I visited a company that installs and services panel lines in furniture factories and builds its own handling equipment. It needs a rail guided transfer cart with a powered roller deck, delivered with its track, to carry stacks of wood panels between saws, edge banders and drills. It expects to take about 60 a year.

- **Load:** 3,000 kg. Panels are 600 to 2,750 mm long and 280 to 1,220 mm wide, and leave the cart lengthwise, across the track. Stacks of 3,000 kg are always at least 2.4 m long.
- **Stations:** all on one side of the track. Their conveyors are 300 mm high and end 1,530 mm from the track's middle, with the first roller's axis 60 mm further on. The cart must stop within 10 mm of a station's line.
- **Speed:** 30 m/min along the track, 12 m/min on the deck. The outermost stations are 9 m apart, on about 14 m of track.
- **Duty:** two shifts, indoors, level concrete, much wood dust.
- **Rider:** up to 100 kg, standing. In fenced aisles the cart also runs by itself. Guards between load and rider must take 1,000 N, the handhold 500 N and the control panel 250 N.
- **Space:** cart at most 2.6 m along the track. Cart, and all that stands beside it, in a strip 3.8 m wide.
- **Handling:** sites lift the empty cart with a 1.5 t forklift.
- **Supply:** 380 V, three-phase, 50 Hz, at the track's end. Live parts along the track finger-safe to IEC 60529 IP2X.
- **Cost:** €20,000 to build, first track included.

Our own shop welds, machines, cuts and forms sheet and bar. Regular suppliers do castings, forgings, mouldings, extrusions, gears, heat treatment, plating, painting and circuit boards, and catalogue drives and controls are a phone call away.

The designer's answer:

## Crossing to the station without tipping

1. **The deck is 3,000 mm across the track**, which leaves 30 mm to the conveyors. The rail gauge is 1,490 mm. Rails near the deck's ends would be steadier, but their wheels would displace the last rollers, just where the stack crosses.
   - A 2.4 m stack meets the station's first roller (1,590 mm out) with its centre at 1,590 − 1,200 = 390 mm, inside the rail at 745.
   - Later, evenly bedded, it puts 1,250 kg/m × 0.755² / 2 = 356 kg m outside the rail. The empty cart, about 1,100 kg, holds 1,100 × 0.745 = 820 kg m.
   - A 1 m stack of 3 t would tip it: 3,000 × (1.09 − 0.745) = 1,035 kg m. Such loads stay outside the rating.

## Large wheels under a low deck

2. **The front wheels stand between the rollers.** The 108 mm rollers have their undersides at 192 mm. Under an even row, rail (16), flange (10) and a lid (8) leave a wheel of 158 mm.
   - The stack's centre lies 592 mm behind the front axle on a 1,725 mm wheelbase, so 66% of it rests in front. With the stack over one rail, one front wheel carries 22 kN.
   - On 60 mm of rail, a 158 mm wheel presses 409 MPa, close to the 420 at which mild steel begins to yield. A 200 mm wheel presses 0.418 × √(22,000 × 206,000 / (60 × 100)) = 363 MPa. Over a rail's countersunk hole they press 524 and 465, so the rails are S355, which yields from 634; the larger wheel keeps 27% in hand for two shifts of rolling, the smaller 17%.
   - The price is two gaps of 357 mm between the driven rollers, into which panels shorter than 2 × 357 = 714 mm would tip. An undriven roller behind each wheel box halves them; panels that short which lie in front of it need a base board.

3. **A tube behind each wheel box carries the load aft.** With the stack over one rail, 13.8 kN acts on the inner beam, 340 mm ahead of the rear axle: 13.8 × 1,385 × 340 / 1,725 = 3.8 kN m. The 150 × 60 × 5 tube (39.6 cm³) sees 95 MPa. It ends 48 mm below the rollers. The undriven roller stands on it, and with half of that roller's 4.9 kN at each end the moment stays at 3.8 kN m.

## Twelve rollers, one motor

4. **One gearmotor drives the twelve long rollers by chain.** Twelve drum motors would need no chains, but each needs its own 26 N m and its own drive, which the cost aim rules out.
   - Starting at a tenth of the stack's weight takes 29.4 kN × 0.1 × 0.054 m = 160 N m. The 1.5 kW motor gives 10.1 × 40 = 400 N m before losses. The gearbox is rated 450, and the inverter limits torque to 260.
   - 1,420 / 40 = 35.5 rpm gives 12 m/min.

5. **Duplex 10B chains run from roller to roller on 15 teeth.** The first loop pulls 160 / 0.0382 = 4.2 kN and breaks at 44.5. A jam pulls 6.8 kN. The gearbox's shaft bears 7 kN at its middle, where the loop to ten of the rollers runs; the loop to the other two runs 41 mm further out, and a jam there bends the shaft at its shoulder with 6.8 × 78 = 530 N m, against 7 × 35 = 245 at its rating. A stronger gearbox shaft, or a bearing at its outer end, is to be worked out.
   - The chain's top is 45.5 mm above the axis and the guard's underside 48. Seventeen teeth would need 50.6.
   - Roller distances are odd multiples of half a pitch, so with 15 teeth every loop has an even number of links and closes without a cranked one.
   - A sheet box, whose openings for the rollers' necks lie 5 mm behind the rollers' ends, keeps out hands and most of the dust.

6. **Rollers are 108 × 4 tubes on fixed 25 mm shafts.** If half the rollers carry the stack, each takes 4.9 kN. The bearings sit near the frame, so a shaft's front end sees 2.6 kN × 26.5 mm = 69 N m, or 45 MPa. Beside the motor, a jam brings up to 8.5 kN to the rear end: × 19.5 mm = 166 N m, or 108 MPa. Each shaft's front end lies in a slotted rest and is drawn home by one screw. Its rear end floats in a hole, so the welded frame may be 3 mm wide or narrow. The two undriven rollers are 1,112 mm long; each end of their shafts lies on a plate across the wheel tube, under one screw from above.

## Moving and stopping 4.2 t

7. **The rear axle is driven.** The front wheels carry more, but a drive there would lie under the rollers. At 0.3 m/s² the cart needs 1,260 N, or 1,500 with rolling resistance. The rear wheels carry about 17 kN and grip with some 2,800 N (friction 0.165, to be tested).
   - The same 1.5 kW motor, through 23.3:1 and a 15 to 19 tooth chain, gives 2,700 N and 30 m/min.
   - The 8 N m brake holds 8 × 23.3 × 19/15 / 0.1 = 2,360 N, below the loaded wheels' grip. The cart stops in about 250 mm, and overtravel trips 450 mm before the buffers.

8. **The 45 mm axle has a pillow block on each side of each wheel.** The worst 13.7 kN bends it with 630 N m, or 83 MPa at the keyway. The front wheels run on 40 mm pins with two 6208 bearings each. A bearing takes 11 kN, against about 18 static.

## Power in a dusty aisle

9. **An enclosed conductor line, opposite the stations.** A battery for 1.5 kW at half duty over 16 h needs 12 kWh. That is 600 kg of lead-acid at half discharge, and the cart would pass 1.5 t. Lithium is light enough but dear. The line's posts stand higher than the deck, so that side can't serve stations. A fork pushes the collector and leaves it free sideways and in height.

## A place for the rider

10. **A 710 mm bay between two cabinets**, floor at 199 mm. Four 40 × 40 × 2 bars face the load: 1,000 N × 456 mm gives 131 MPa. The handrail stands on four stanchions. One alone would see 500 N × 165 mm, or 70 MPa. The front rail sees at most 500 N × 830 mm / 4 = 104 N m, or 88 MPa.

11. **Controls.** The near cabinet holds inverters, controller and safety relay; filter fans cool both cabinets. Two staggered floor flags overlap by 10 mm, so both station sensors are on only within 5 mm of the line. Photocells watch the deck's ends. Three stop buttons and the overtravel sensors go straight to the safety relay.

12. **Cables.** Motor and signal cables cross under the bay in separate ducts. The collector's lead hangs in a slack bow along its arm.

## Making 60 a year

- **Chassis:** sawn channel, tube and flat with laser-cut plates, welded and painted. No tooling beyond drilling jigs. Wheel boxes are bored in line after welding.
- **Cabinets, console, doors:** laser-cut and bent sheet, powder coated.
- **Wheels, hubs, pins, deck sprockets:** turned. Sprocket teeth are milled and induction hardened.
- **Roller shafts, axle halves:** ground bar, milled.
- **Rails:** 60 × 16 flat bar of S355, drilled and countersunk for floor anchors.
- **Bought:** gearmotors, bearings, chains, travel sprockets, conductor line, switchgear, buffers.

## Assembly and service

1. Weld and paint the chassis. Fit the front wheels from below with pins and keepers.
2. Build the axle with its blocks and bolt it up from below.
3. Fit the roller gearmotor, shimmed to the chain line. Swing in the driven rollers, rear end first, lower the undriven ones onto their plates, and close the chains.
4. Fit sensors, floors and travel gearmotor. Jack screws, reached from the cabinet door, set its chain.
5. Add cabinets, electrics, handrail, console, doors and guards.
6. On site, anchor track, posts and floor rests, set the cart on the rails, shim the rests to 3 mm under its frame and bolt on the collector's arm.

## Check against the brief

- **3,000 kg:** met by calculation for evenly bedded stacks. Where a front wheel stands on a rail's countersunk hole, only 37 mm of rail bears, and 22 kN presses 465 MPa. Mild steel would yield there; the rails are S355, which yields from 420 × 355 / 235 = 634 MPa. Denting there, and tipping with unevenly bedded stacks, are to be tested. A stack that bears on the last roller alone would tip the cart, with 3,000 × (1.369 − 0.745) = 1,872 kg m against 820. So at the station two floor rests stand 3 mm under the frame's corners, and carry (1,872 − 820) / 0.725 = 1,451 kg between them. The wheels on the other rail then rise 3 × 1,490 / 725 = 6 mm, and their flanges reach 10 mm down. A loaded frame sags, and the floor is never quite even, so whether the cart clears the rests as it rolls over them is to be tested. That roller's front bearing then takes 29.4 × 2.6 / 4.9 = 15.6 kN, twice its 7.8 static, so that roller needs larger bearings; these, with hubs and shaft to suit, are to be worked out.
- **Panel sizes:** missed for narrow stacks off the deck's middle. The largest, 2,750 × 1,220 mm, fit the 3,000 mm deck and its 1,385 mm rollers. A 280 mm wide stack must lie no more than 22 mm from the deck's middle toward the cabinets, or the photocells miss it. Light barriers across the deck must replace them; their brackets, their height over the rollers and their leads are to be worked out. In length, the undriven rollers halve the 357 mm gaps; the widest left, 294 mm, suits panels from 588 mm whose middle lies at least 26 mm behind the wheel boxes. With 2% to spare, 600 mm ones are to be tested. Further forward, panels below 714 mm need a base board. Whether the buyer can use one is still to be asked; until then they count as missed.
- **Stations:** met, 300 mm high with a 30 mm gap.
- **Stopping within 10 mm:** to be tested; the sensors' window is ±5. The track has a pair of flags and a pair of floor rests for one station; each further one needs the same.
- **Speeds:** met, 30 and 12 m/min.
- **Stations 9 m apart:** met, 10.1 m between overtravel trips, on 13.8 m of rail.
- **Two shifts in dust:** to be tested; sealed bearings, boxed roller chains and filtered air serve it. The travel chain runs open below the far cabinet, and needs a cover that isn't drawn yet.
- **Rider's 100 kg:** the bay floor is laid out for 1,000 N; to be tested.
- **Guards, 1,000 N:** missed, as the bars end too low and stand too far apart. Their tubes take the force, at 131 MPa of the 235 at which they yield. Their feet on the beam's 6 mm flange are to be tested, as are the 2 mm walls behind, on which a 600 mm board can lean between the bars. Two further bars in each gap must leave 900 / 3 − 40 = 260 mm at most, too little for a 280 mm panel to slip through end-on. All must reach the top of the stack, 3,000 / (700 × 2.75 × 1.22) = 1.28 m or more of chipboard, on tubes, ribs and feet to be worked out; they end at 0.48 m. The handrail stands 51 mm behind their line, as 1 mm would leave no room for fingers.
- **Handhold 500 N, control panel 250 N:** met at handrail and console post, 88 and 14 MPa of the same 235; the sheet roofs under them are to be tested.
- **Running by itself:** only in fenced aisles, as nothing on the cart detects people.
- **2.6 m along the track:** met, 2,304 mm over the handrail.
- **3.8 m strip:** met, 3,337 mm to the post feet.
- **1.5 t forklift:** missed. The cart weighs about 1.1 t by estimate (1,430 kg with track), but its centre lies about a metre in from the edge, where such a truck lifts less than its rating, and it has no fork pockets. Rated at 0.5 m, with its axle 0.4 m behind the forks' heel, the truck lifts 1,500 × 0.9 / 1.4 = 964 kg. The rollers (about 330 kg) must be taken out for the lift, which moves the centre toward the cabinets, and fork pockets added on that side; how the forks pass the axle and reach the centre is to be worked out. Pockets and taller guards may add 964 − (1,120 − 330) = 174 kg at most.
- **380 V supply, IP2X:** met, the line's slot is 10 mm and the test finger 12.
- **€20,000:** not costed; bought parts, material and shop hours must be priced before release. One roller motor, the same motor for travel, and stock sections without tooling serve it.

## A cart that can still shed boards

The model that follows has no light barriers, no closer and taller guard bars, no fork pockets, no larger bearings in the last roller, no stronger support for the roller gearbox's shaft and no cover on the travel chain. All hold up its release.

design.py (build123d, millimetres) builds the pieces and their assembly, and ends with product, the parts list, where each made piece names the folder of its shop programs. Its other words: bodies: what moves as one, the first standing still; joins: how the copies of a body hold; joints: a tree, each at 0 in the pose drawn; stops: copies that meet at the end of a range; loops: pins that close a linkage; couples: gears, screws, belts and cables; cables: drawn only; order: each copy with the way it comes from, and how far; show: about six seconds of the product at work; stands: false if it is held, hung or bolted down; mounted: what a wall, door or bench holds; along: threaded on before the wire is fixed; carries: the load of its use; yearly: how many are made in a year; spec: the ratings, loads, sizes and flows of such a product; drives: what moves each axis; tools: tool points with their payload. Part 1 of 6:

FILE: design.py
"""Rail guided transfer cart with a powered roller deck, on 14 m of its track.

x runs along the rails from the cart's outer beam to its cabinets, y across the track with the conductor line at -y.
"""
import math
from itertools import accumulate, pairwise
from typing import NamedTuple

from build123d import *


class Section(NamedTuple):
    """Stock tube, flat, angle or channel."""
    w: float
    h: float
    wall: float = 0


class Drilled(NamedTuple):
    """A hole from the face at `at`. A tapped one has the thread's major diameter; `core` is how far the drill goes on in a blind one."""
    at: tuple
    along: tuple
    d: float
    depth: float
    tapped: bool = False
    core: float = 0
    sink: float = 0


class Chain(NamedTuple):
    """ISO 606 roller chain; the two strands of a duplex one lie `apart`."""
    pitch: float
    roller: float
    inside: float
    over_inner: float
    over_outer: float
    pin: float
    plate: float
    apart: float = 0

    def strands(self, middle=0):
        return sorted({middle + k * self.apart / 2 for k in (-1, 1)})


class Key(NamedTuple):
    """DIN 6885 A, and the depth of its keyways in shaft and hub."""
    w: float
    h: float
    sunk: float
    hub: float


class Gearbox(NamedTuple):
    """A flanged helical gearbox; its output shaft has a shoulder, a key and a tapped end (thread, depth)."""
    length: float
    journal: float
    shaft: float
    shaft_l: float
    key: Key
    key_l: float
    tap: tuple


LOW = (Align.CENTER, Align.CENTER, Align.MIN)
HIGH = (Align.CENTER, Align.CENTER, Align.MAX)
PX, NX, PY, NY, UP, DOWN = (1, 0, 0), (-1, 0, 0), (0, 1, 0), (0, -1, 0), (0, 0, 1), (0, 0, -1)
SIDES = (-1, 1)  # near (conductor side) and far
PITCH = {3: 0.5, 4: 0.7, 5: 0.8, 6: 1, 8: 1.25, 10: 1.5, 12: 1.75, 14: 2}
CLEAR = {3: 3.4, 4: 4.5, 5: 5.5, 6: 6.6, 8: 9, 10: 11, 12: 13.5}
HEXAGON = {4: (7, 2.8, 3.2), 6: (10, 4, 5.2), 8: (13, 5.3, 6.8), 10: (16, 6.4, 8.4), 12: (18, 7.5, 10.8), 14: (21, 8.8, 12.8)}  # across flats, head, nut
SOCKET = {6: 5, 12: 10}  # key of a cap screw
BUTTON = {3: (5.7, 1.65, 2), 4: (7.6, 2.2, 2.5), 5: (9.5, 2.75, 3), 6: (10.5, 3.3, 4), 8: (14, 4.4, 5)}  # head across, head high, key
WASHER = {6: (6.4, 12, 1.6), 10: (10.5, 20, 2), 14: (15, 28, 2.5)}  # ISO 7089: bore, outside, thickness
FLANGE_BOLT, FLANGE_BOLT_L = {8: (13, 8.1, 18, 1.2), 10: (15, 9.2, 22.3, 1.5)}, 25  # DIN 6921: across flats, head, flange across and thick
END_WASHER = (13.5, 44, 4)  # ISO 7094
FEED_D, POWER_D, WIRE_D, SIGNAL_D = 12, 9, 5, 4  # cables
VENT_D = 6  # lets the air out of a tube that is welded shut

# ---- Cart as a whole
CART_L, CART_W = 3000, 2235
HALF = CART_L / 2
PAYLOAD_KG = 3000
GAUGE = 1490
RAIL_Y = GAUGE / 2
RAIL = Section(60, 16)
WHEEL_D = 200
AXLE_Z = RAIL.h + WHEEL_D / 2
IDLER_X, AXLE_X = 175, 1900
TRAVEL = (-3500, 7500)

# ---- Rollers and their chains
ROLLER_D, ROLLER_WALL, ROLLER_TOP = 108, 4, 300
ROLLER_Z = ROLLER_TOP - ROLLER_D / 2
ROLLER_X0, ROLLER_FACE = 75, 1385
CHAIN_10B = Chain(15.875, 10.16, 9.65, 13.28, 36.2, 5.08, 14.73, 16.59)  # 10B-2: breaks at 44.5 kN, bears 5.6 kN for good, 135 mm2 in a joint
CHAIN_16B = Chain(25.4, 15.88, 17.02, 25.45, 36.1, 8.28, 21.08)
ROLLER_GAPS = (13.5, 13.5, 22.5, 14.5, 13.5, 13.5, 13.5, 18.5, 22.5, 13.5, 13.5)  # in chain pitches, from the far end; the front wheels stand in the widest
ROLLER_Y = [CHAIN_10B.pitch * (sum(ROLLER_GAPS) / 2 - run) for run in accumulate(ROLLER_GAPS, initial=0)]
ROLLERS = len(ROLLER_Y)
TEETH, TOOTH_W, TIP_D, NECK_D = 15, 9, 83, 58
TOOTH_TAPER = (4, 1)  # the tips narrow over this height, by this much a side
CHAIN_ROWS = (1496, 1537)  # the clips of the connecting links face the rollers
TOOTH_ROWS = [x for row in CHAIN_ROWS for x in CHAIN_10B.strands(row)]
DRIVE_GAP, DRIVE_SPAN = 9, 9.5  # the gearmotor lies under this gap, so many pitches from the rollers on both sides
DRIVE_SLOPE = math.degrees(math.acos(ROLLER_GAPS[DRIVE_GAP] / 2 / DRIVE_SPAN))
DRIVE_Y = (ROLLER_Y[DRIVE_GAP] + ROLLER_Y[DRIVE_GAP + 1]) / 2
DRIVE_Z = ROLLER_Z - DRIVE_SPAN * CHAIN_10B.pitch * math.sin(math.radians(DRIVE_SLOPE))
BEARING_6205, BEARING_6208 = (25, 52, 15), (40, 80, 18)  # bore, outside, width
HUB_D, HUB_L = ROLLER_D - 2 * ROLLER_WALL - 0.2, 18  # the spigot of either hub; its collar stops on the tube's end
HUB_COLLAR, HUB_RECESS, HUB_BORE = 12, (96, 8), 44
SEAT_D = BEARING_6205[1] - 0.02  # N7: the outer rings turn under the load
DRIVE_HUB_COLLAR, DRIVE_HUB_RECESS, DRIVE_HUB_BORE = 25, (94, 15), 52  # the head's flange and screws lie sunk in the recess
DRIVE_HUB_L = HUB_L + DRIVE_HUB_COLLAR - DRIVE_HUB_RECESS[1]
ROLLER_TUBE_L = ROLLER_FACE - HUB_COLLAR - DRIVE_HUB_COLLAR
ROLLER_X1 = ROLLER_X0 + ROLLER_FACE
HEAD_X = ROLLER_X1 - DRIVE_HUB_RECESS[1]
HEAD_FLANGE_D, HEAD_FLANGE_T, HEAD_BORE, HEAD_PCD, HEAD_SCREWS = 90, 8, 34, 78, 5  # the key reaches each screw through a tooth gap
HEAD_SPIGOT_D, HEAD_SPIGOT_L = DRIVE_HUB_BORE - 0.2, 4
HEAD_RELIEF = (44, 1.5)  # the room beside the rear bearing's seal
HEAD_ROWS = [x - HEAD_X for x in TOOTH_ROWS]
LEAD_IN = 0.8
END_PLAY = 0.5
CLIP_T, CLIP_GROOVE_D, CLIP_GROOVE_W = 1.2, 24, 1.3  # DIN 471 25 asks for 23.9; the shaft is too long for the lathe, and the grinder takes 0.5 a side

# ---- Deck frame
FRAME_Z0, FRAME_Z1 = 70, 280
BEAM = Section(210, 60, 6)  # height, flange, wall of the end beams and the inner beam; cold-formed channels and angles are drawn without their corner radii
OUTER_BEAM = Section(200, 55, 6)
LIP = Section(5, 15)  # the outer beam's lips are welded in, as it is longer than the brake
CORNER = Section(60, 120, 5)
OUTER_WEB_X, INNER_WEB_X = 60, 1560  # the faces between which the rollers lie
CABINET_X = INNER_WEB_X + BEAM.h
GUARD_Z = ROLLER_TOP - 6  # top of the inner beam, on which the chain guard lies
BEAM_Z0 = GUARD_Z - BEAM.w
OUTER_BEAM_Z, INNER_BEAM_Z, END_BEAM_Z = FRAME_Z1 - OUTER_BEAM.w / 2, BEAM_Z0 + BEAM.w / 2, FRAME_Z1 - BEAM.w / 2
OUTER_BEAM_L, INNER_BEAM_L, END_BEAM_L = CART_L - 2 * CORNER.wall, CART_L - 2 * BEAM.h, INNER_WEB_X - OUTER_WEB_X
END_BEAM_X = (OUTER_WEB_X + INNER_WEB_X) / 2
LIP_L = CART_L - 2 * CORNER.h
STIFFENER_T = 5
CORNER_POST, CORNER_POST_L = Section(60, 60, 4), GUARD_Z - FRAME_Z0
# Two circlips keep a roller on its shaft. The shaft's flats lie in a rest on the outer web, where one screw draws it home; its rear end floats in a hole of the
# inner web, so that the welded frame may be so much wide or narrow.
FRAME_PLAY = 3
FRONT_BEARING_X, REAR_BEARING_X = ROLLER_X0 + HUB_RECESS[1], INNER_WEB_X - FRAME_PLAY - 6 - BEARING_6205[2]
HEAD_L = REAR_BEARING_X + BEARING_6205[2] - HEAD_X
ROLLER_SHAFT_L, SHAFT_HOLE_D, ROLLER_TILT = END_BEAM_L + BEAM.wall + FRAME_PLAY + 1, 25.5, 2.8  # tilted by so many degrees, a roller goes in over the outer beam
SHAFT_FLATS, SHAFT_FLAT_L, SHAFT_RUN_OUT, SHAFT_CHAMFER = 20, 10, 5, 1
CLIP_GROOVES = (FRONT_BEARING_X - END_PLAY - CLIP_GROOVE_W - OUTER_WEB_X, REAR_BEARING_X + BEARING_6205[2] + END_PLAY - OUTER_WEB_X)  # where they start on the shaft
REST, REST_TOP, REST_PLAY = (50, 40, 8), 10, 0.3
BOX_W, BOX_TOP, BOX_END, CHEEK_T, LID_T, LID_R = 164, 270, 298, 12, 8, 10  # the boxes of the front wheels
PLUG_WELD_D, PLUG_WELD_Z = 12, 135
BOX_TAB = (25, 110, 12)
WHEEL_BEAM, WHEEL_BEAM_L = Section(150, 60, 5), INNER_WEB_X - BOX_END
GUSSET_TOP, GUSSET_T = 85, 10  # in line with the wheel beams' walls, they take the bending past the inner beam's web into the bearers
WEB_GROMMET_D, WEB_CABLE_Z = 25, 125
WEB_CABLE_Y = {"near photocells": -1380, "feed": -1310, "roller motor": -1250, "far photocells": 1380}

# ---- Wheels
TREAD_OUT, TREAD_IN, FLANGE_T, FLANGE_D, FLANGE_LEAN, WHEEL_CHAMFER = 37, 33, 15, 220, 2, 2  # from the rail's middle
BOSS_D, BOSS_L = 80, 25
IDLER_BORE = BEARING_6208[1] - 0.035  # P7
CIRCLIP_T, CIRCLIP_GROOVE_D, CIRCLIP_GROOVE_W = 2.5, 83.5, 2.65  # DIN 472 80
CIRCLIP_Z = TREAD_OUT - BEARING_6208[2]
PIN_D, PIN_OUT, PIN_HOLE = BEARING_6208[0] - 0.03, 16, BEARING_6208[0]
PIN_SPACER_D, PIN_SPACER_WALL = 50, 4.5
PIN_SPACER_L = BOX_W / 2 - CHEEK_T - TREAD_OUT - END_PLAY
KEEPER, KEEPER_SLOT, KEEPER_FLAT = (30, 80, 6), 6.3, 14  # the plate that holds the wheel's pin, in a slot
KEEPER_SCREWS = [(31, -25), (31, 25)]
AXLE_D, AXLE_L, AXLE_GAP, AXLE_CHAMFER = 45, 878, 4, 1  # two like halves of ground bar h6, joined by a sleeve
COUPLING_D, COUPLING_L, COUPLING_SCREW_L = 70, 120, 12
AXLE_KEY = Key(14, 9, 5.5, 3.8)
WHEEL_KEY_L, SPROCKET_KEY_L, COUPLING_KEY_L = 70, 40, 50
DRIVE_WHEEL_BORE = AXLE_D + 0.02
SET_SCREW_Z = -TREAD_OUT - BOSS_L / 2
BLOCK_H, BLOCK_FOOT, BLOCK_BOLTS, BLOCK_OFFSET = 54, 20, 146, 92  # UCP209, on both sides of a drive wheel
INSERT_RIM, INSERT_L, INSERT_SHORT, INSERT_GRUB = 57, 49, 19, 24
WHEEL_SPACER_D, WHEEL_SPACER_WALL = 55, 4.5  # they set the gauge, and take the flanges' thrust to the pillow blocks
INNER_SPACER_L, OUTER_SPACER_L = (BLOCK_OFFSET - INSERT_SHORT - face for face in (TREAD_IN + FLANGE_T, TREAD_OUT + BOSS_L))
GRUB_AXES = [Location((0, 0, INSERT_GRUB), (0, 0, turn)) * Rot(0, 90, 0) for turn in (-60, 60)]

# ---- Rear frame
BAY_Y = (-310, 400)
SILL, PLINTH = Section(60, 100, 4), Section(60, 80, 4)
PLINTH_TOP = 275
SILL_TOP = PLINTH_TOP - PLINTH.h
REAR_BEAM_X = CART_W - SILL.w
CROSS_X = INNER_WEB_X + BEAM.wall
CROSS_L, SIDE_TUBE_L = REAR_BEAM_X - CROSS_X, REAR_BEAM_X - CABINET_X
END_CAP_T, BAY_PLATE_T = 4, 6
REAR_BEAM_L = CART_L - 2 * END_CAP_T
PLINTH_L = [HALF - END_CAP_T - BAY_PLATE_T - abs(y) for y in BAY_Y]
BEARER_Y = [s * RAIL_Y + k * BLOCK_OFFSET for s in SIDES for k in SIDES]
PAD, PAD_L = Section(60, SILL_TOP - AXLE_Z - BLOCK_H), 200
JOIST = Section(40, 40, 3)
JOIST_Y = (BAY_Y[0] + JOIST.w / 2, sum(BAY_Y) / 2, BAY_Y[1] - JOIST.w / 2)
DUCT, DUCT_L, DUCT_X = Section(60, 40, 2), 1000, (1660, 1740)  # signal and power
DUCT_Z = SILL_TOP - JOIST.h - DUCT.h / 2
RIVET_NUT = {6: (9, 10.5, 14, 6.5), 8: (11, 12.5, 18, 8)}  # body, countersunk head, length, thread
BAY_FLOOR_T, BAY_SCREW_X = 4, (1720, 2120)
FLOOR_T, FLOOR_GROMMET_D, GLAND_HOLE = 3, 40, 20.4
SIGNAL_WAY, POWER_WAY, FEED_WAY, FAR_WAY = (1700, -930), (1750, -1000), (1680, WEB_CABLE_Y["feed"]), (1720, 960)  # through the cabinet floors

# ---- Gearmotors
MOTOR_FLANGE_D, MOTOR_SPIGOT_D, MOTOR_CIRCLE, MOTOR_D = 160, 110, 130, 174  # flange FT130 to IEC 60072, four M8
MOTOR_BOLTS = [(i * MOTOR_CIRCLE / math.sqrt(8), k * MOTOR_CIRCLE / math.sqrt(8)) for i in SIDES for k in SIDES]
TRAVEL_BOX = Gearbox(190, 40, 30, 60, Key(8, 7, 4, 3.3), 50, (10, 24))
ROLLER_BOX = Gearbox(250, 45, 35, 70, Key(10, 8, 5, 3.3), 56, (12, 28))  # rated 450 N m, and 7 kN at the middle of its shaft, where the chain to the ten far rollers runs
OUTPUT_SHOULDER, MOTOR_FLANGE_T, PINION_L, STATOR_L, BRAKE_D, BRAKE_L, COWL_L = 4, 15, 70, 220, 103, 43, 140
ROTOR_SHAFT_D, ROTOR_D, AIR_GAP = 24, 90, 0.4
TERMINAL_Z, TERMINAL_W, GLAND_R, GLAND_X, GLAND_L = -94, 92, 105, 20, 18  # from the motor's own flange
RELEASE_Z, RELEASE_D, RELEASE_L, RELEASE_SLOT = -250, 10, 150, (14, 36)  # the lever that lifts the travel brake by hand, so that a dead cart can be pushed
TRAVEL_RATIO, ROLLER_RATIO, BRAKE_NM = 23.3, 40, 8  # the travel brake's 2360 N stay under the 2800 N with which the loaded drive wheels grip
# A full stack starts with 160 N m at the conveying gearbox's shaft: 4.2 kN in the first chain, a tenth of what breaks it, and 31 MPa in its joints.
CONVEYING_NM = 260  # the inverter's torque limit, at which it trips after a second: 6.8 kN
# Each gearmotor is bolted to a plate, whose slots let it slide on two welded brackets to set the chain.
MOTOR_PLATE, MOTOR_PLATE_D, BRACKET_AT = (304, 88, 10), 172, 135
# The conveying gearmotor sinks into its two chains when its bolts are slackened: 12 mm take up 3% of wear.
ROLLER_SLIDE, BRACKET_BOLT_AT = (-12, 3), 20
ROLLER_MOTOR_TURN = 20  # swings the terminal box down, more than a finger's gap away from the roller over it
ROLLER_MOTOR_BOLTS = [tuple(Vector(at).rotate(Axis.Z, ROLLER_MOTOR_TURN))[:2] for at in MOTOR_BOLTS]
BRACKET_BOLTS = [(i * BRACKET_AT, k * BRACKET_BOLT_AT + sum(ROLLER_SLIDE) / 2) for i in SIDES for k in SIDES]
ROLLER_BRACKET, ROLLER_BRACKET_Z, ROLLER_BRACKET_L = Section(20, 95), 75, 110
ROLLER_MOTOR_X = INNER_WEB_X - ROLLER_BRACKET.h - MOTOR_PLATE[2]
# Shim rings behind the drive sprocket bring its teeth in line with the rollers' to 0.3 mm: none in a wide frame, 6 mm in a narrow one.
SHIM = (ROLLER_BOX.shaft, ROLLER_BOX.journal, 1)  # DIN 988, sold from 0.1 to 1 thick
SHIM_Z = [OUTPUT_SHOULDER + k * SHIM[2] for k in range(FRAME_PLAY // SHIM[2])]
DRIVE_SPROCKET_Z = OUTPUT_SHOULDER + FRAME_PLAY
DRIVE_SPROCKET_ROWS = [x - ROLLER_MOTOR_X - DRIVE_SPROCKET_Z for x in TOOTH_ROWS]
DRIVE_SPROCKET_L, DRIVE_SPROCKET_BORE, DRIVE_KEYWAY = HEAD_X + HEAD_L - ROLLER_MOTOR_X - DRIVE_SPROCKET_Z, ROLLER_BOX.shaft + 0.02, ROLLER_BOX.shaft / 2 + ROLLER_BOX.key.hub
WASHER_SEAT_D, WASHER_SEAT_Z = END_WASHER[1] + 2, ROLLER_BOX.shaft_l + 1  # the end washer lies sunk, and clamps the sprocket even without shims
# Two jack screws in the travel plate's flange stand on the brackets, carry the gearmotor and lift it: 26 mm take up 5% of wear, and the whole slot is longer than two links.
# Jack screws and clamp bolts are reached from the door; the bolts go through the brackets into nut bars, so that nothing is held behind the plate.
TRAVEL_SLIDE, CLAMP_BOLT_AT, CLAMP_BOLT_L, JACK_L = (-4, 26), 30, 90, 70
JACK_FLANGE, JACK_FLANGE_R, JACK_FLANGE_Y = 60, 12, 100  # its width, its bend, and its underside above the motor's axis
TRAVEL_BRACKET, TRAVEL_BRACKET_L = Section(60, 20), 215
NUT_BAR, NUT_BAR_L = Section(30, 15), 90
CLAMP_BOLTS = [(i * BRACKET_AT, k * CLAMP_BOLT_AT) for i in SIDES for k in SIDES]
TRAVEL_TEETH, TRAVEL_LINKS, TRAVEL_TOOTH_W = (15, 19), 40, 16.2
TRAVEL_MOTOR_Y = BEARER_Y[2] - TRAVEL_BRACKET.w / 2
TRAVEL_CHAIN_Y = TRAVEL_MOTOR_Y - 48
MOTOR_SPROCKET_L, AXLE_SPROCKET_L, MOTOR_SPROCKET_HUB, SPROCKET_SCREW_Z = 52, 45, 70, 14
COUPLING_KEY_Y, SPROCKET_KEY_Y = 33, TRAVEL_CHAIN_Y + (TRAVEL_TOOTH_W - AXLE_SPROCKET_L) / 2
AXLE_KEYS = [(y - AXLE_GAP / 2, length) for y, length in ((COUPLING_KEY_Y, COUPLING_KEY_L), (SPROCKET_KEY_Y, SPROCKET_KEY_L), (RAIL_Y, WHEEL_KEY_L))]
KEY_Z = AXLE_Z + AXLE_D / 2 - AXLE_KEY.sunk


def pitch_radius(chain, teeth):
    return chain.pitch / 2 / math.sin(math.pi / teeth)


def chain_centres(chain, teeth, links):
    """Distance between two sprockets that a loop of so many links just spans, and the lean of its runs."""
    step, centres, lean = pitch_radius(chain, teeth[0]) - pitch_radius(chain, teeth[1]), 0, 0
    for _ in range(8):
        centres = (links - teeth[0] * (0.5 + lean / math.pi) - teeth[1] * (0.5 - lean / math.pi)) * chain.pitch / 2 / math.cos(lean)
        lean = math.asin(step / centres)
    return centres, lean


TRAVEL_CENTRES, TRAVEL_LEAN = chain_centres(CHAIN_16B, TRAVEL_TEETH, TRAVEL_LINKS)
TRAVEL_MOTOR_Z = AXLE_Z + TRAVEL_CENTRES

# ---- Cabinets, in the cart's coordinates: x from its front, z from the floor
SHEET_T, SHEET_R = 2, 3
CABINET_Z = PLINTH_TOP + FLOOR_T
CABINET_D, CABINET_TOP, CABINET_KNEE, CABINET_CHAMFER, CABINET_R, CABINET_FLANGE = 600, 960, 775, 70, 185, 40
CABINET_H, KNEE_H = CABINET_TOP - CABINET_Z, CABINET_KNEE - CABINET_Z
REAR_WALL_X = CABINET_X + CABINET_D
CABINET_L = [HALF - abs(y) for y in BAY_Y]
CABINET_Y = [(s * HALF + y) / 2 for s, y in zip(SIDES, BAY_Y)]
FRONT_BOLT_X, REAR_BOLT_X, REAR_BOLT_Y = CABINET_X + 22, CABINET_X + CABINET_D - 22, (500, 950, 1400)
CABINET_BOLTS = [[(FRONT_BOLT_X, s * y) for y in (*BEARER_Y[2:], HALF - PLINTH.w / 2)] + [(REAR_BOLT_X, s * y) for y in REAR_BOLT_Y] for s in SIDES]
FAN_X, FAN_Z, FAN_CUT = 1880, 685, 124
FAN_FLANGE, FAN_FLANGE_T, FAN_DEPTH, FAN_STRIP_AT = 168, 4, 60, 74
EXIT_Y, EXIT_Z, EXIT_DEPTH = 560, 620, 30  # a filter in each rear wall lets the fan's air out
SIDE_STOP_Y, SIDE_STOP_Z, ISOLATOR_Z = 1442, 730, 620  # on the rear walls, in reach from the floor on either side
SOUNDER_AT, ANTENNA_AT, ANTENNA_L = (-670, 740), (-520, 740), 110  # on the near rear wall
ISOLATOR_BODY, SOUNDER_DEPTH, ANTENNA_STUD = (45, 55, 75), 45, (12, 14)
TAPPED, TAPPED_L, TAPPED_AT = Section(15, 6), 180, 75  # the strips that take the screws of the fans and of the console's panel
DOOR_Y, DOOR_W, DOOR_STAND = 1065, 700, 4.5  # a door lies over its opening, so far off the shell
DOOR_LAP, SEAL_W, SEAL_T, SEAL_EDGE = 14, 10, 6, 2  # the foam seal runs all round the opening, and is squeezed to the door's stand-off
OPENING_X, OPENING_W = 2030, DOOR_W - 2 * DOOR_LAP
DOOR_X = REAR_WALL_X + DOOR_STAND + SHEET_T
DOOR_SILL, DOOR_PULL = 360, 20  # the lower edge is joggled out to a pull, which also stiffens it
HINGE_X, HINGE_RISE, HINGE_GAP, HINGE_AT, HINGE_L = 1980, 8, 6.5, 195, 60
HINGE_SCREW_X, HINGE_SCREW_Y = 21, 19
LEAF_W, LEAF_T, KNUCKLE_D = 30, 4, 10  # the hinges lie on the closed roof, outside the seal
HINGE_Z = CABINET_TOP + HINGE_RISE
LEAF_FACES = (-HINGE_RISE, DOOR_STAND - HINGE_RISE - LEAF_T)  # the undersides of the fixed leaf and the door leaf, from the pin
DOOR_TOP = DOOR_STAND + SHEET_T - HINGE_RISE
HINGE_Y = [s * DOOR_Y + k * HINGE_AT for s in SIDES for k in SIDES]
DOOR_OPEN = 184
DOOR_STOP, DOOR_STOP_L = Section(15, 30, 1.5), 730  # stiffens the sill, and the lock's cam draws the door against it
LOCK_Z, LOCK_D, LOCK_FLATS, LOCK_GRIP = DOOR_SILL + 25, 19, 16, DOOR_STAND + 2 * SHEET_T + DOOR_STOP.w
CAM_T, CAM_RAMP = 4, (5, 2.5)  # the ramp round the cam's edge draws the door onto its seal
DOOR_EARTH_Z = 720  # of the stud for a door's earth strap
CLINCH_D = 8.7  # self-clinching nut M6
WALL_FLANGE, WALL_BOLT_X, WALL_BOLT_Z = 50, 30, (350, 700)
WALL_Z = SILL_TOP + BAY_FLOOR_T

# ---- Guards, handrail and console
# The chains run in a closed box: skirt and trays are welded in, and the guard lifts off between the bars.
GUARD_X, GUARD_T = INNER_WEB_X - ROLLER_BRACKET.h, 2
CHAIN_BOX_X = (GUARD_X + INNER_WEB_X) / 2
SKIRT_T, SKIRT_L, SKIRT_GAP, SKIRT_WINDOW = 3, 2876, 4, 154  # the gap is round the rollers' necks; the motor's plate covers the window
TRAY = Section(ROLLER_BRACKET.h, 3)
TRAY_Z = BEAM_Z0 + WHEEL_BEAM.h
SKIRT_Z = TRAY_Z + TRAY.h
POCKET = [DRIVE_Y + k * (BRACKET_AT + ROLLER_BRACKET.w / 2) for k in SIDES]  # between these the box is deeper, for the drive sprocket
SHORT_TRAY_L, POCKET_SETBACK = 2 * BRACKET_AT - ROLLER_BRACKET.w, 10  # the pocket's floor leaves room for the heads of the motor's bolts
LONG_TRAY_L = SKIRT_L / 2 - POCKET[1]
# An undriven roller behind each wheel box halves the widest gaps. Its shaft lies on two plates across the wheel beam, and is screwed down from above
PLAIN_Y = (ROLLER_Y[2] + ROLLER_Y[3]) / 2
PLAIN_REST, PLAIN_REST_L, PLAIN_REST_X = Section(WHEEL_BEAM.w, 20), ROLLER_Z - SHAFT_FLATS / 2 - TRAY_Z, (BOX_END + 12, GUARD_X - 15)
PLAIN_SHAFT_X, PLAIN_SHAFT_L, PLAIN_FLAT_L = PLAIN_REST_X[0] - PLAIN_REST.h / 2, PLAIN_REST_X[1] - PLAIN_REST_X[0] + PLAIN_REST.h, PLAIN_REST.h + 4
PLAIN_X = (PLAIN_SHAFT_X + PLAIN_FLAT_L, PLAIN_SHAFT_X + PLAIN_SHAFT_L - PLAIN_FLAT_L)  # the roller's ends
PLAIN_TUBE_L = PLAIN_X[1] - PLAIN_X[0] - 2 * HUB_COLLAR
PLAIN_BEARING_X = (PLAIN_X[0] + HUB_RECESS[1], PLAIN_X[1] - HUB_RECESS[1] - BEARING_6205[2])
PLAIN_GROOVES = (PLAIN_BEARING_X[0] - END_PLAY - CLIP_GROOVE_W - PLAIN_SHAFT_X, PLAIN_BEARING_X[1] + BEARING_6205[2] + END_PLAY - PLAIN_SHAFT_X)
# The motor's cover fills the gap over the conveying gearmotor. It meets both rollers square on, level with their axes and 3 mm off, so that nothing is drawn in,
# and it bears a foot. A tongue lies in the skirt, and a leg is bolted to a bearer, far enough out to let the fan breathe and the gearmotor be drawn back
INFILL, INFILL_R, INFILL_X, INFILL_TONGUE = Section(100, 8), 10, 720, (15, 40)
INFILL_TOP, INFILL_L = ROLLER_Z + INFILL.h / 2, GUARD_X - FRAME_PLAY - INFILL_X
INFILL_BEARER, INFILL_BEARER_L, INFILL_BOLT_AT = Section(10, 40), 720, 22
INFILL_BOLT_Z = TRAY_Z + INFILL_BEARER.h / 2
GUARD_SCREWS = [(1584, s * y) for s in SIDES for y in (210, 810, 1410)]
BAR, BAR_X, BAR_Y, BAR_TOP, BAR_CAP_T = Section(40, 40, 2), 1575, (-1250, -350, 350, 1250), 778, 3
FOOT_T = 5
BAR_FOOT, BAR_FOOT_T, BAR_SCREW_X, BAR_SCREW_Y = (62, 100), 8, (-1, 29), 33  # a foot is flush with its bar's face, so that no board catches on it
BAR_Z = GUARD_Z + BAR_FOOT_T
BAR_L = BAR_TOP - BAR_CAP_T - BAR_Z
BAR_SCREWS = [(BAR_X + x, y + k * BAR_SCREW_Y) for y in BAR_Y for x in BAR_SCREW_X for k in SIDES]
HANDRAIL_D, HANDRAIL_WALL, HANDRAIL_Z, HANDRAIL_RETURN_Z = 28, 2.5, 1130, 745
HANDRAIL_FRONT, HANDRAIL_REAR, HANDRAIL_Y = 1660, 2290, (-405, 425)  # in front, fingers have room behind the guard bars
HANDRAIL_END = CABINET_X + CABINET_D - 40  # its ends stick in the rear walls
HANDRAIL_RADII = (56, 130, 80, 80, 130, 56)
HANDRAIL_SIDE = [(HANDRAIL_END, HANDRAIL_RETURN_Z), (HANDRAIL_REAR, HANDRAIL_RETURN_Z), (HANDRAIL_REAR, HANDRAIL_Z), (HANDRAIL_FRONT, HANDRAIL_Z)]
HANDRAIL_PATH = [(x - HANDRAIL_FRONT, y, z - HANDRAIL_Z) for y, side in zip(HANDRAIL_Y, (HANDRAIL_SIDE, HANDRAIL_SIDE[::-1])) for x, z in side]
STANCHIONS = [(x, y) for y in HANDRAIL_Y for x in (1768, 1920)]
STANCHION_L, STANCHION_EAR = HANDRAIL_Z - CABINET_TOP - FOOT_T, 7  # to the rail's axis; the cope's ears end short of it
STANCHION_FOOT, STANCHION_SCREW_AT = (66, 56), (22, 22)
STANCHION_SCREWS = [(x + k * STANCHION_SCREW_AT[0], y + STANCHION_SCREW_AT[1]) for x, y in STANCHIONS for k in SIDES]
CONSOLE_X, CONSOLE_Y, CONSOLE_Z = 1800, -515, 1180
CONSOLE_W, CONSOLE_H, CONSOLE_D, CONSOLE_TOP_D, CONSOLE_LIP = 240, 240, 130, 85, 45
CONSOLE_POST, CONSOLE_POST_X, CONSOLE_POST_L = Section(60, 40, 2.5), 1870, CONSOLE_Z - CABINET_TOP - FOOT_T
CONSOLE_FOOT, CONSOLE_SCREW_AT, CONSOLE_WAY_D = (60, 116), (18, 46), 30
CONSOLE_SCREWS = [(CONSOLE_POST_X + i * CONSOLE_SCREW_AT[0], CONSOLE_Y + k * CONSOLE_SCREW_AT[1]) for i in SIDES for k in SIDES]
ROOF_SCREWS = [STANCHION_SCREWS[:4] + CONSOLE_SCREWS, STANCHION_SCREWS[4:]]
DOUBLER_T, DOUBLER_X, DOUBLER_W = 6, (1700, 2030), (280, 80)  # plates welded under the roofs and on the console's floor take the moments of the posts
CONSOLE_OUTLINE = [(CONSOLE_TOP_D, CONSOLE_H), (0, CONSOLE_H), (0, 0), (CONSOLE_D, 0), (CONSOLE_D, CONSOLE_LIP)]
PANEL_H = 200
PANEL_STRIP_AT = CONSOLE_W / 2 - SHEET_T - TAPPED.w / 2
SCREEN_AT, SCREEN_CUT, SCREEN_STUDS = (-28, 35), (112, 86), (63, 48)  # the panel faces the rear
CONTROL_PITCH, CONTROL_ROW = 40, -58
*JOG_AT, START_AT, OVERRIDE_AT, RESET_AT = [(k * CONTROL_PITCH, CONTROL_ROW) for k in range(-2, 3)]
STOP_AT, KEY_AT = (RESET_AT[0], 60), (RESET_AT[0], 2)
SAFETY_CONTROLS = [STOP_AT, RESET_AT, OVERRIDE_AT]
CONTROLS = [*SAFETY_CONTROLS, KEY_AT, *JOG_AT, START_AT]
CONTROL_HOLE, CONTROL_DEPTH = 22.5, 47  # IEC 60947-5-1
SCREEN, SCREEN_DEPTH = (140, 110, 6), 40

# ---- Electrical plate: u across, v up, from its middle
PLATE, PLATE_Z, PLATE_STAND, PLATE_BOSS_D, PLATE_BOLTS = (660, 390, 4), 570, 15, 25, (312, 177)
EARTH_AT, EARTH_STUD_L, FRAME_EARTH = (-60, -180), 16, (POWER_WAY[1], 110)  # the chassis has an earth screw of its own, on bare metal of the inner web
DIN_L, DIN_U, DIN_V, DIN_SCREW = 330, -125, (130, 0, -140), 157  # top hat rail 35 x 7.5, EN 60715
DIN_W, DIN_H = 35, 7.5
RAIL_FACE = PLATE[2] + DIN_H
EAR_T = 3  # of the inverters and the resistor
MODULES = {  # u, rail, width, height, depth
    "Main breaker": (-190, 0, 54, 82, 70), "Control breaker": (-138, 0, 36, 82, 70),
    "First contactor": (-85, 0, 45, 82, 90), "Second contactor": (-30, 0, 45, 82, 90),
    "Power supply": (-255, 1, 40, 100, 110), "Controller": (-160, 1, 130, 100, 75), "Safety relay": (-68, 1, 45, 100, 110), "Radio": (-25, 1, 35, 100, 70),
    "Terminal row": (-200, 2, 125, 50, 60)}
INVERTER, INVERTER_U, INVERTER_V, INVERTER_SCREW = (80, 150, 145), (110, 205), 90, 84
RESISTOR, RESISTOR_AT, RESISTOR_SCREW = (40, 140, 20), (282, 65), 79
BOARD, BOARD_AT, BOARD_STAND = (200, 100, 1.6), (185, -110), 10
BOARD_HOLES = [(i * u, k * v) for u, v in ((95, 45), (40, 26)) for i in SIDES for k in SIDES]
*SENSOR_PLUG_U, SENSOR_WATCH_U = [-70 + 20 * k for k in range(8)]  # seven sockets along the board's lower edge, of which the last is spare, and the lamp of their supply
BOARD_PLUG_U = {"supply": -76, "interlock": -58, "controller": -14, "fans": 38, "roller brake": 56, "travel brake": 76}  # along its upper edge
BOARD_PLUG_V = 40
PLATE_TAPS = ([(DIN_U + k * DIN_SCREW, v) for v in DIN_V for k in SIDES] + [(u, INVERTER_V + k * INVERTER_SCREW) for u in INVERTER_U for k in SIDES]
              + [(RESISTOR_AT[0], RESISTOR_AT[1] + k * RESISTOR_SCREW) for k in SIDES])
BOARD_POSTS = [(BOARD_AT[0] + u, BOARD_AT[1] + v) for u, v in BOARD_HOLES]

# ---- Sensors
SENSOR_ARM, SENSOR_ARM_L, SENSOR_ARM_Z = Section(40, 40, 4), 480, 145
DECK_X = ROLLER_X0 + ROLLER_FACE / 2
PHOTOCELL_X = INFILL_X - 70  # they look up past the end of the motor's cover
PHOTOCELL_SETBACK = 10  # from the end beam's flanges: the outer ones look up between these and the last roller, beyond the ends of the longest stack
PHOTOCELL_Y = [HALF - BEAM.h - PHOTOCELL_SETBACK, (ROLLER_Y[1] + ROLLER_Y[2]) / 2]
PHOTOCELL_OFFSET = 23  # from the angle's heel
SENSOR_TAB, SENSOR_TAB_HOLE = (100, 50, 5), 25
SENSOR_FACE_Z, SENSOR_L = RAIL.h + 10, 90
PHOTOCELL_FACE_Z, PHOTOCELL_L = SENSOR_ARM_Z + 35, 55
REAR_SENSOR_X = REAR_BEAM_X - 45
SENSORS = [(REAR_SENSOR_X, -100), (REAR_SENSOR_X, -220), (REAR_SENSOR_X, -1000), (335, RAIL_Y + 110)]  # two for the station, two for overtravel
SENSOR_TAB_Z = [SILL_TOP - SILL.h] * 3 + [BEAM_Z0]
FLAG_L, FLAG_ANCHOR = 500, 200
STATION_WINDOW = 5  # the station's two flags are staggered: both are seen only this near to it. One station is drawn; the site sets the others
FLAG_LEAD = 450  # overtravel trips this far before the buffers; from 30 m/min the loaded cart stops in 250, and in 350 on an oily rail
FLAGS = [(x + shift, y) for (x, y), shift in zip(SENSORS, (*(k * (FLAG_L / 2 - STATION_WINDOW) for k in SIDES), TRAVEL[1] - FLAG_LEAD + FLAG_L / 2, TRAVEL[0] + FLAG_LEAD - FLAG_L / 2))]

# ---- Track and conductor line
RAIL_L, RAIL_X0, RAIL_LENGTHS, RAIL_HOLES, RAIL_HOLE_PITCH = 3000, -2550, 4, 9, 350
RAIL_X = [RAIL_X0 + RAIL_L * k for k in range(RAIL_LENGTHS)]
RAIL_HOLE_X = [RAIL_L / 2 + RAIL_HOLE_PITCH * (k - (RAIL_HOLES - 1) / 2) for k in range(RAIL_HOLES)]
END_RAIL_L, END_RAIL_HOLE_X = 900, RAIL_HOLE_X[:3]
ANCHOR_HEAD, ANCHOR_SUNK = 22.4, 0.5  # for the site's countersunk M10 anchors (ISO 10642), just under the running face
CONDUCTOR, CONDUCTOR_Y, CONDUCTOR_Z, CONDUCTOR_SLOT = Section(56, 70, 3), -1710, 251, 10  # the slot is too narrow for a finger (IEC 60529 IP2X)
CONDUCTOR_L, JOINT_X = 4000, (-510, 3490, 7490)
CONDUCTOR_ENDS = (JOINT_X[0] - CONDUCTOR_L / 2, JOINT_X[-1] + CONDUCTOR_L / 2)
STRIP, STRIP_Z = (2, 12), 12  # three phases and earth
POST_FROM_JOINT, POST_FROM_END = 600, 100
POST_X = sorted([x + k * POST_FROM_JOINT for x in JOINT_X for k in SIDES] + [(a + b) / 2 for a, b in pairwise(JOINT_X)]
                + [CONDUCTOR_ENDS[0] + POST_FROM_END, CONDUCTOR_ENDS[1] - POST_FROM_END])
POST, POST_Y, POST_TOP, POST_HOLE_Z = Section(35, 35, 2), -1802, 345, 313
POST_L = POST_TOP - SHEET_T - FOOT_T
POST_FOOT, POST_ANCHOR, POST_FOOT_Y = (130, 100), 50, POST_Y + 15
ARM_L, ARM_Z, ARM_SLOT, STUD_TOP = 115, 325, 40, 403
HANGER_L, HANGER_WALL, HANGER_TOP, HANGER_SCREW = 40, 4, 308, 6
COVER_L, COVER_WALL, COVER_Z, SPLICE = 90, 7, (203, 318), (150, 30, 22)
FEED_BOX_L, CAP_LAP, SITE_CABLE_D = 150, 40, 14
TOW_X, TOW_W, TOW_Z, TOW_EAR_TOP, TOW_PLATE_T = 1480, 105, 88, 210, 6
TOW_BOLT_X, TOW_BOLT_Z, TOW_SLOT_Z, TOW_NOTCH, TOW_HEEL = 33, 150, (143, 192), 30, 12
TOW_ARM_T, TOW_ARM_H, TOW_ARM_L, TOW_CABLE_Z = 3, 37, 144, 110
FORK_L, FORK_BACK, FORK_PRONG, FORK_PLAY = 155, 40, 15, 1
COLLECTOR_BOX, COLLECTOR_Z = (160, 70, 102), 88
COLLECTOR_WHEEL, COLLECTOR_WHEEL_AT = (20, 8), (60, 16)
BUFFER_D, BUFFER_L, BUFFER_STUD, BUFFER_Z = 80, 80, 25, 155
BUFFER_BOSS_L = 40  # the loaded cart squeezes the buffers by 40, and the outer beam then still clears the stop by 30
BUFFER_Y = (RAIL_Y - (BOX_W - CHEEK_T) / 2, 400)  # in front they meet the beam where the wheel cheeks back it
STOP_W, STOP_H, STOP_L, STOP_T, STOP_R, STOP_RIB = 160, 210, 220, 10, 12, (180, 180)
STOP_ANCHORS = [(x, k * 50) for x in (80, 185) for k in SIDES]
STOP_X = (TRAVEL[0] + OUTER_WEB_X - OUTER_BEAM.wall - BUFFER_L - BUFFER_BOSS_L, TRAVEL[1] + CART_W + BUFFER_L + BUFFER_BOSS_L)
# At a station, two rests just under the frame's corners catch the cart if a stack bears on the last roller alone
FLOOR_REST, FLOOR_REST_FOOT, FLOOR_REST_FOOT_L, FLOOR_REST_ANCHOR, FLOOR_REST_GAP = Section(60, 60), Section(60, 10), 200, 75, 3
FLOOR_REST_L = FRAME_Z0 - FLOOR_REST_GAP - FLOOR_REST_FOOT.h
FLOOR_REST_X, FLOOR_REST_Y = (OUTER_WEB_X, INNER_WEB_X + CORNER_POST.w / 2), HALF - FLOOR_REST.w / 2


# ---- Holes that are drilled in a jig, in each piece's own coordinates
def rivet_nut_hole(x, y, tube, d):
    return Drilled((x, y, tube.h / 2), DOWN, RIVET_NUT[d][0], tube.wall, sink=RIVET_NUT[d][1])


OUTER_BEAM_HOLES = ([Drilled((0, -y, ROLLER_Z - OUTER_BEAM_Z), PX, CLEAR[12], OUTER_BEAM.wall) for y in ROLLER_Y]
                    + [Drilled((0, s * RAIL_Y + k * (BOX_W - CHEEK_T) / 2, PLUG_WELD_Z - OUTER_BEAM_Z), PX, PLUG_WELD_D, OUTER_BEAM.wall) for s in SIDES for k in SIDES])
INNER_BEAM_HOLES = ([Drilled((0, y, ROLLER_Z + (SHAFT_HOLE_D - BEARING_6205[0]) / 2 - INNER_BEAM_Z), PX, SHAFT_HOLE_D, BEAM.wall, sink=SHAFT_HOLE_D + 2) for y in ROLLER_Y]
                    + [Drilled((0, FRAME_EARTH[0], FRAME_EARTH[1] - INNER_BEAM_Z), PX, 6, BEAM.wall, True)]
                    + [Drilled((0, y, WEB_CABLE_Z - INNER_BEAM_Z), PX, WEB_GROMMET_D, BEAM.wall) for y in WEB_CABLE_Y.values()]
                    + [Drilled((x - INNER_WEB_X, y, BEAM.w / 2), DOWN, d, BEAM.wall, True) for d, places in ((6, GUARD_SCREWS), (8, BAR_SCREWS)) for x, y in places])
NEAR_END_BEAM_HOLES = ([Drilled((0, END_BEAM_X - TOW_X + k * TOW_BOLT_X, TOW_BOLT_Z - END_BEAM_Z), PX, CLEAR[10], BEAM.wall) for k in SIDES]
                       + [Drilled((0, END_BEAM_X - TOW_X, TOW_CABLE_Z - END_BEAM_Z), PX, WEB_GROMMET_D, BEAM.wall)])
WHEEL_BEAM_HOLES = [Drilled((WHEEL_BEAM_L / 2, 0, -WHEEL_BEAM.h / 2), UP, VENT_D, WHEEL_BEAM.wall)]
SIDE_SILL_HOLES = [Drilled((SIDE_TUBE_L / 2, 0, -SILL.h / 2), UP, VENT_D, SILL.wall)]
REAR_BEAM_HOLES = [Drilled((REAR_BEAM_L / 2, 0, -SILL.h / 2), UP, VENT_D, SILL.wall)]
SIDE_PLINTH_HOLES = [rivet_nut_hole(FRONT_BOLT_X - CABINET_X, 0, PLINTH, 8)]
BEARER_HOLES = [rivet_nut_hole(FRONT_BOLT_X - CROSS_X, 0, PLINTH, 8)]
REAR_PLINTH_HOLES = [[rivet_nut_hole(y - abs(bay) - BAY_PLATE_T, s * (REAR_BEAM_X + PLINTH.w / 2 - REAR_BOLT_X), PLINTH, 8) for y in REAR_BOLT_Y]
                     for s, bay in zip(SIDES, BAY_Y)]
PAD_HOLES = [Drilled((PAD_L / 2 + k * BLOCK_BOLTS / 2, 0, -PAD.h / 2), UP, 14, PAD.h, True) for k in SIDES]
JOIST_HOLES = [rivet_nut_hole(x - CROSS_X, 0, JOIST, 6) for x in BAY_SCREW_X]
DOUBLER_HOLES = [[Drilled((x - CABINET_X, y - middle, DOUBLER_T), DOWN, 6, DOUBLER_T, True) for x, y in screws] for middle, screws in zip(CABINET_Y, ROOF_SCREWS)]
SENSOR_ARM_HOLES = [Drilled((HALF - BEAM.wall - y, 0, PHOTOCELL_OFFSET), PY, 18.5, SENSOR_ARM.wall) for y in PHOTOCELL_Y]
TAPPED_HOLES = [Drilled((TAPPED_L / 2 + k * TAPPED_AT, 0, TAPPED.h / 2), DOWN, 4, TAPPED.h, True) for k in SIDES]
PLATE_BOSS_HOLES = [Drilled((0, 0, PLATE_STAND), DOWN, 8, PLATE_STAND, True)]
RAIL_DRILLING = [Drilled((x, 0, RAIL.h / 2), DOWN, CLEAR[10], RAIL.h, sink=ANCHOR_HEAD + 2 * ANCHOR_SUNK) for x in RAIL_HOLE_X]
END_RAIL_DRILLING = RAIL_DRILLING[:len(END_RAIL_HOLE_X)]
FLAG_HOLES = [Drilled((FLAG_L / 2 + k * FLAG_ANCHOR, 0, RAIL.h / 2), DOWN, CLEAR[10], RAIL.h, sink=ANCHOR_HEAD + 2 * ANCHOR_SUNK) for k in SIDES]
POST_HOLES = [Drilled((POST_HOLE_Z - FOOT_T, -POST.w / 2, 0), PY, 10, POST.wall)]
FLOOR_REST_HOLES = [Drilled((FLOOR_REST_FOOT_L / 2 + k * FLOOR_REST_ANCHOR, 0, FLOOR_REST_FOOT.h / 2), DOWN, CLEAR[10], FLOOR_REST_FOOT.h) for k in SIDES]
ROLLER_SHAFT_HOLES = [Drilled((0, 0, 0), UP, 12, 24, True, 6)]
PLAIN_SHAFT_HOLES = [Drilled((-SHAFT_FLATS / 2, 0, z), PX, CLEAR[8] + 1, SHAFT_FLATS) for z in (PLAIN_REST.h / 2, PLAIN_SHAFT_L - PLAIN_REST.h / 2)]
PLAIN_REST_HOLES = [Drilled((PLAIN_REST_L, PLAIN_Y - RAIL_Y, 0), NX, 8, 18, True, 5)]
HEAD_BOLT_CIRCLE = [(HEAD_PCD / 2 * math.cos(math.tau * k / HEAD_SCREWS), HEAD_PCD / 2 * math.sin(math.tau * k / HEAD_SCREWS)) for k in range(HEAD_SCREWS)]
HEAD_HOLES = [Drilled((x, y, 0), UP, CLEAR[6], HEAD_FLANGE_T) for x, y in HEAD_BOLT_CIRCLE]
DRIVE_HUB_HOLES = [Drilled((x, y, 0), DOWN, 6, 12, True, DRIVE_HUB_L - 12) for x, y in HEAD_BOLT_CIRCLE]  # the cores go through and vent the roller
DRIVE_WHEEL_HOLES = [Drilled((0, BOSS_D / 2, SET_SCREW_Z), NY, 10, BOSS_D / 2 - AXLE_D / 2 + 1, True)]
COUPLING_HOLES = [Drilled((0, COUPLING_D / 2, k * COUPLING_KEY_Y), NY, 10, COUPLING_D / 2 - AXLE_D / 2 + 1, True) for k in SIDES]
CHEEK_HOLES = [Drilled((x, y, CHEEK_T), DOWN, 8, CHEEK_T, True) for x, y in KEEPER_SCREWS]
CHEEK_BORE = Drilled((0, 0, CHEEK_T), DOWN, PIN_HOLE, CHEEK_T)  # the two cheeks of a welded box are bored in line, before it goes into the chassis
MOTOR_PLATE_HOLES = [Drilled((x, y, MOTOR_PLATE[2]), DOWN, CLEAR[8], MOTOR_PLATE[2]) for x, y in ROLLER_MOTOR_BOLTS]
JACK_HOLES = [Drilled((k * BRACKET_AT, JACK_FLANGE_Y + MOTOR_PLATE[2], -TRAVEL_BRACKET.w / 2), NY, 12, MOTOR_PLATE[2], True) for k in SIDES]
TRAVEL_PLATE_HOLES = [Drilled((x, y, MOTOR_PLATE[2]), DOWN, CLEAR[8], MOTOR_PLATE[2]) for x, y in MOTOR_BOLTS] + JACK_HOLES
ROLLER_BRACKET_HOLES = [Drilled((DRIVE_Z - ROLLER_BRACKET_Z + z, 0, ROLLER_BRACKET.h / 2), DOWN, 10, 18, True, 6) for _, z in BRACKET_BOLTS[:2]]
TRAVEL_BRACKET_HOLES = [Drilled((TRAVEL_MOTOR_Z - PLINTH_TOP + k * CLAMP_BOLT_AT, -TRAVEL_BRACKET.w / 2, 0), PY, CLEAR[10], TRAVEL_BRACKET.w) for k in SIDES]
NUT_BAR_HOLES = [Drilled((NUT_BAR_L / 2 + k * CLAMP_BOLT_AT, 0, NUT_BAR.h / 2), DOWN, 10, NUT_BAR.h, True) for k in SIDES]
INFILL_BEARER_HOLES = [Drilled((HALF - BEAM.wall + DRIVE_Y + k * INFILL_BOLT_AT, INFILL_BEARER.w / 2, 0), NY, 8, INFILL_BEARER.w, True) for k in SIDES]
BUFFER_BOSS_HOLES = [Drilled((0, 0, BUFFER_BOSS_L), DOWN, 12, 28, True, BUFFER_BOSS_L - 28)]
PLATE_HOLES = [Drilled((u, v, PLATE[2]), DOWN, d, PLATE[2], True) for d, places in ((4, PLATE_TAPS), (3, BOARD_POSTS)) for u, v in places]


# ======== Features and stock shapes that several pieces share

def drill(holes):
    """Cuts the holes into the part being built."""
    for hole in holes:
        with Locations(Plane(hole.at, z_dir=hole.along)):
            Cylinder(hole.d / 2, hole.depth, align=LOW, mode=Mode.SUBTRACT)
            if hole.core:
                Cylinder(round(hole.d - PITCH[hole.d], 1) / 2, hole.depth + hole.core, align=LOW, mode=Mode.SUBTRACT)
            if hole.sink:
                Cone(hole.sink / 2, hole.d / 2, (hole.sink - hole.d) / 2, align=LOW, mode=Mode.SUBTRACT)


def pierce(d, places):
    """Cuts round holes into the sketch being drawn."""
    with Locations(*places):
        Circle(d / 2, mode=Mode.SUBTRACT)

def corners(u, v, at=(0, 0)):
    return [(at[0] + i * u, at[1] + k * v) for i in SIDES for k in SIDES]


def box_tube(size, length, holes=()):
    """Hollow section along x."""
    with BuildPart() as tube:
        with BuildSketch(Plane.YZ):
            RectangleRounded(size.w, size.h, 2 * size.wall)
            RectangleRounded(size.w - 2 * size.wall, size.h - 2 * size.wall, size.wall, mode=Mode.SUBTRACT)
        extrude(amount=length)
        drill(holes)
    return tube.part


def flat_bar(size, length, holes=()):
    """Flat bar along x."""
    with BuildPart() as bar:
        with BuildSketch(Plane.YZ):
            Rectangle(size.w, size.h)
        extrude(amount=length)
        drill(holes)
    return bar.part


def channel(size, length, holes=()):
    """Channel along y, with the back of its web at x = 0."""
    with BuildPart() as beam:
        with BuildSketch(Plane.XZ):
            Rectangle(size.h, size.w, align=(Align.MIN, Align.CENTER))
            with Locations((size.wall, 0)):
                Rectangle(size.h, size.w - 2 * size.wall, align=(Align.MIN, Align.CENTER), mode=Mode.SUBTRACT)
        extrude(amount=length / 2, both=True)
        drill(holes)
    return beam.part


def angle_bar(size, length, holes=()):
    """Angle along x, with its heel on the axis."""
    with BuildPart() as bar:
        with BuildSketch(Plane.YZ):
            Rectangle(size.w, size.wall, align=Align.MIN)
            Rectangle(size.wall, size.h, align=Align.MIN)
        extrude(amount=length)
        drill(holes)
    return bar.part


def round_tube(d, wall, length):
    with BuildPart() as tube:
        with BuildSketch():
            Circle(d / 2)
            Circle(d / 2 - wall, mode=Mode.SUBTRACT)
        extrude(amount=length)
    return tube.part


def folded(outside, radii, thickness):
    """Section of a bent sheet: the corners of its outside, counter-clockwise, and the inner radius of each bend."""
    outer = [Vector(p) for p in outside]
    normals = [(b - a).normalized().rotate(Axis.Z, 90) for a, b in pairwise(outer)]
    inner = [p + (m + n) * (thickness / (1 + m.dot(n))) for p, m, n in zip(outer, normals[:1] + normals, normals + normals[-1:])]
    convex = [m.cross(n).Z > 0 for m, n in pairwise(normals)]
    with BuildSketch() as section:
        with BuildLine():
            FilletPolyline(*outer, radius=[r + thickness if out else r for r, out in zip(radii, convex)])
            FilletPolyline(*inner, radius=[r if out else r + thickness for r, out in zip(radii, convex)])
            Line(outer[0], inner[0])
            Line(outer[-1], inner[-1])
        make_face()
    return section.sketch


def half_section(points):
    """The section of a turned piece, from (radius, z) corners, ready to revolve about z."""
    with BuildSketch(Plane.XZ) as section:
        with BuildLine():
            Polyline(*points, close=True)
        make_face()
    return section.sketch
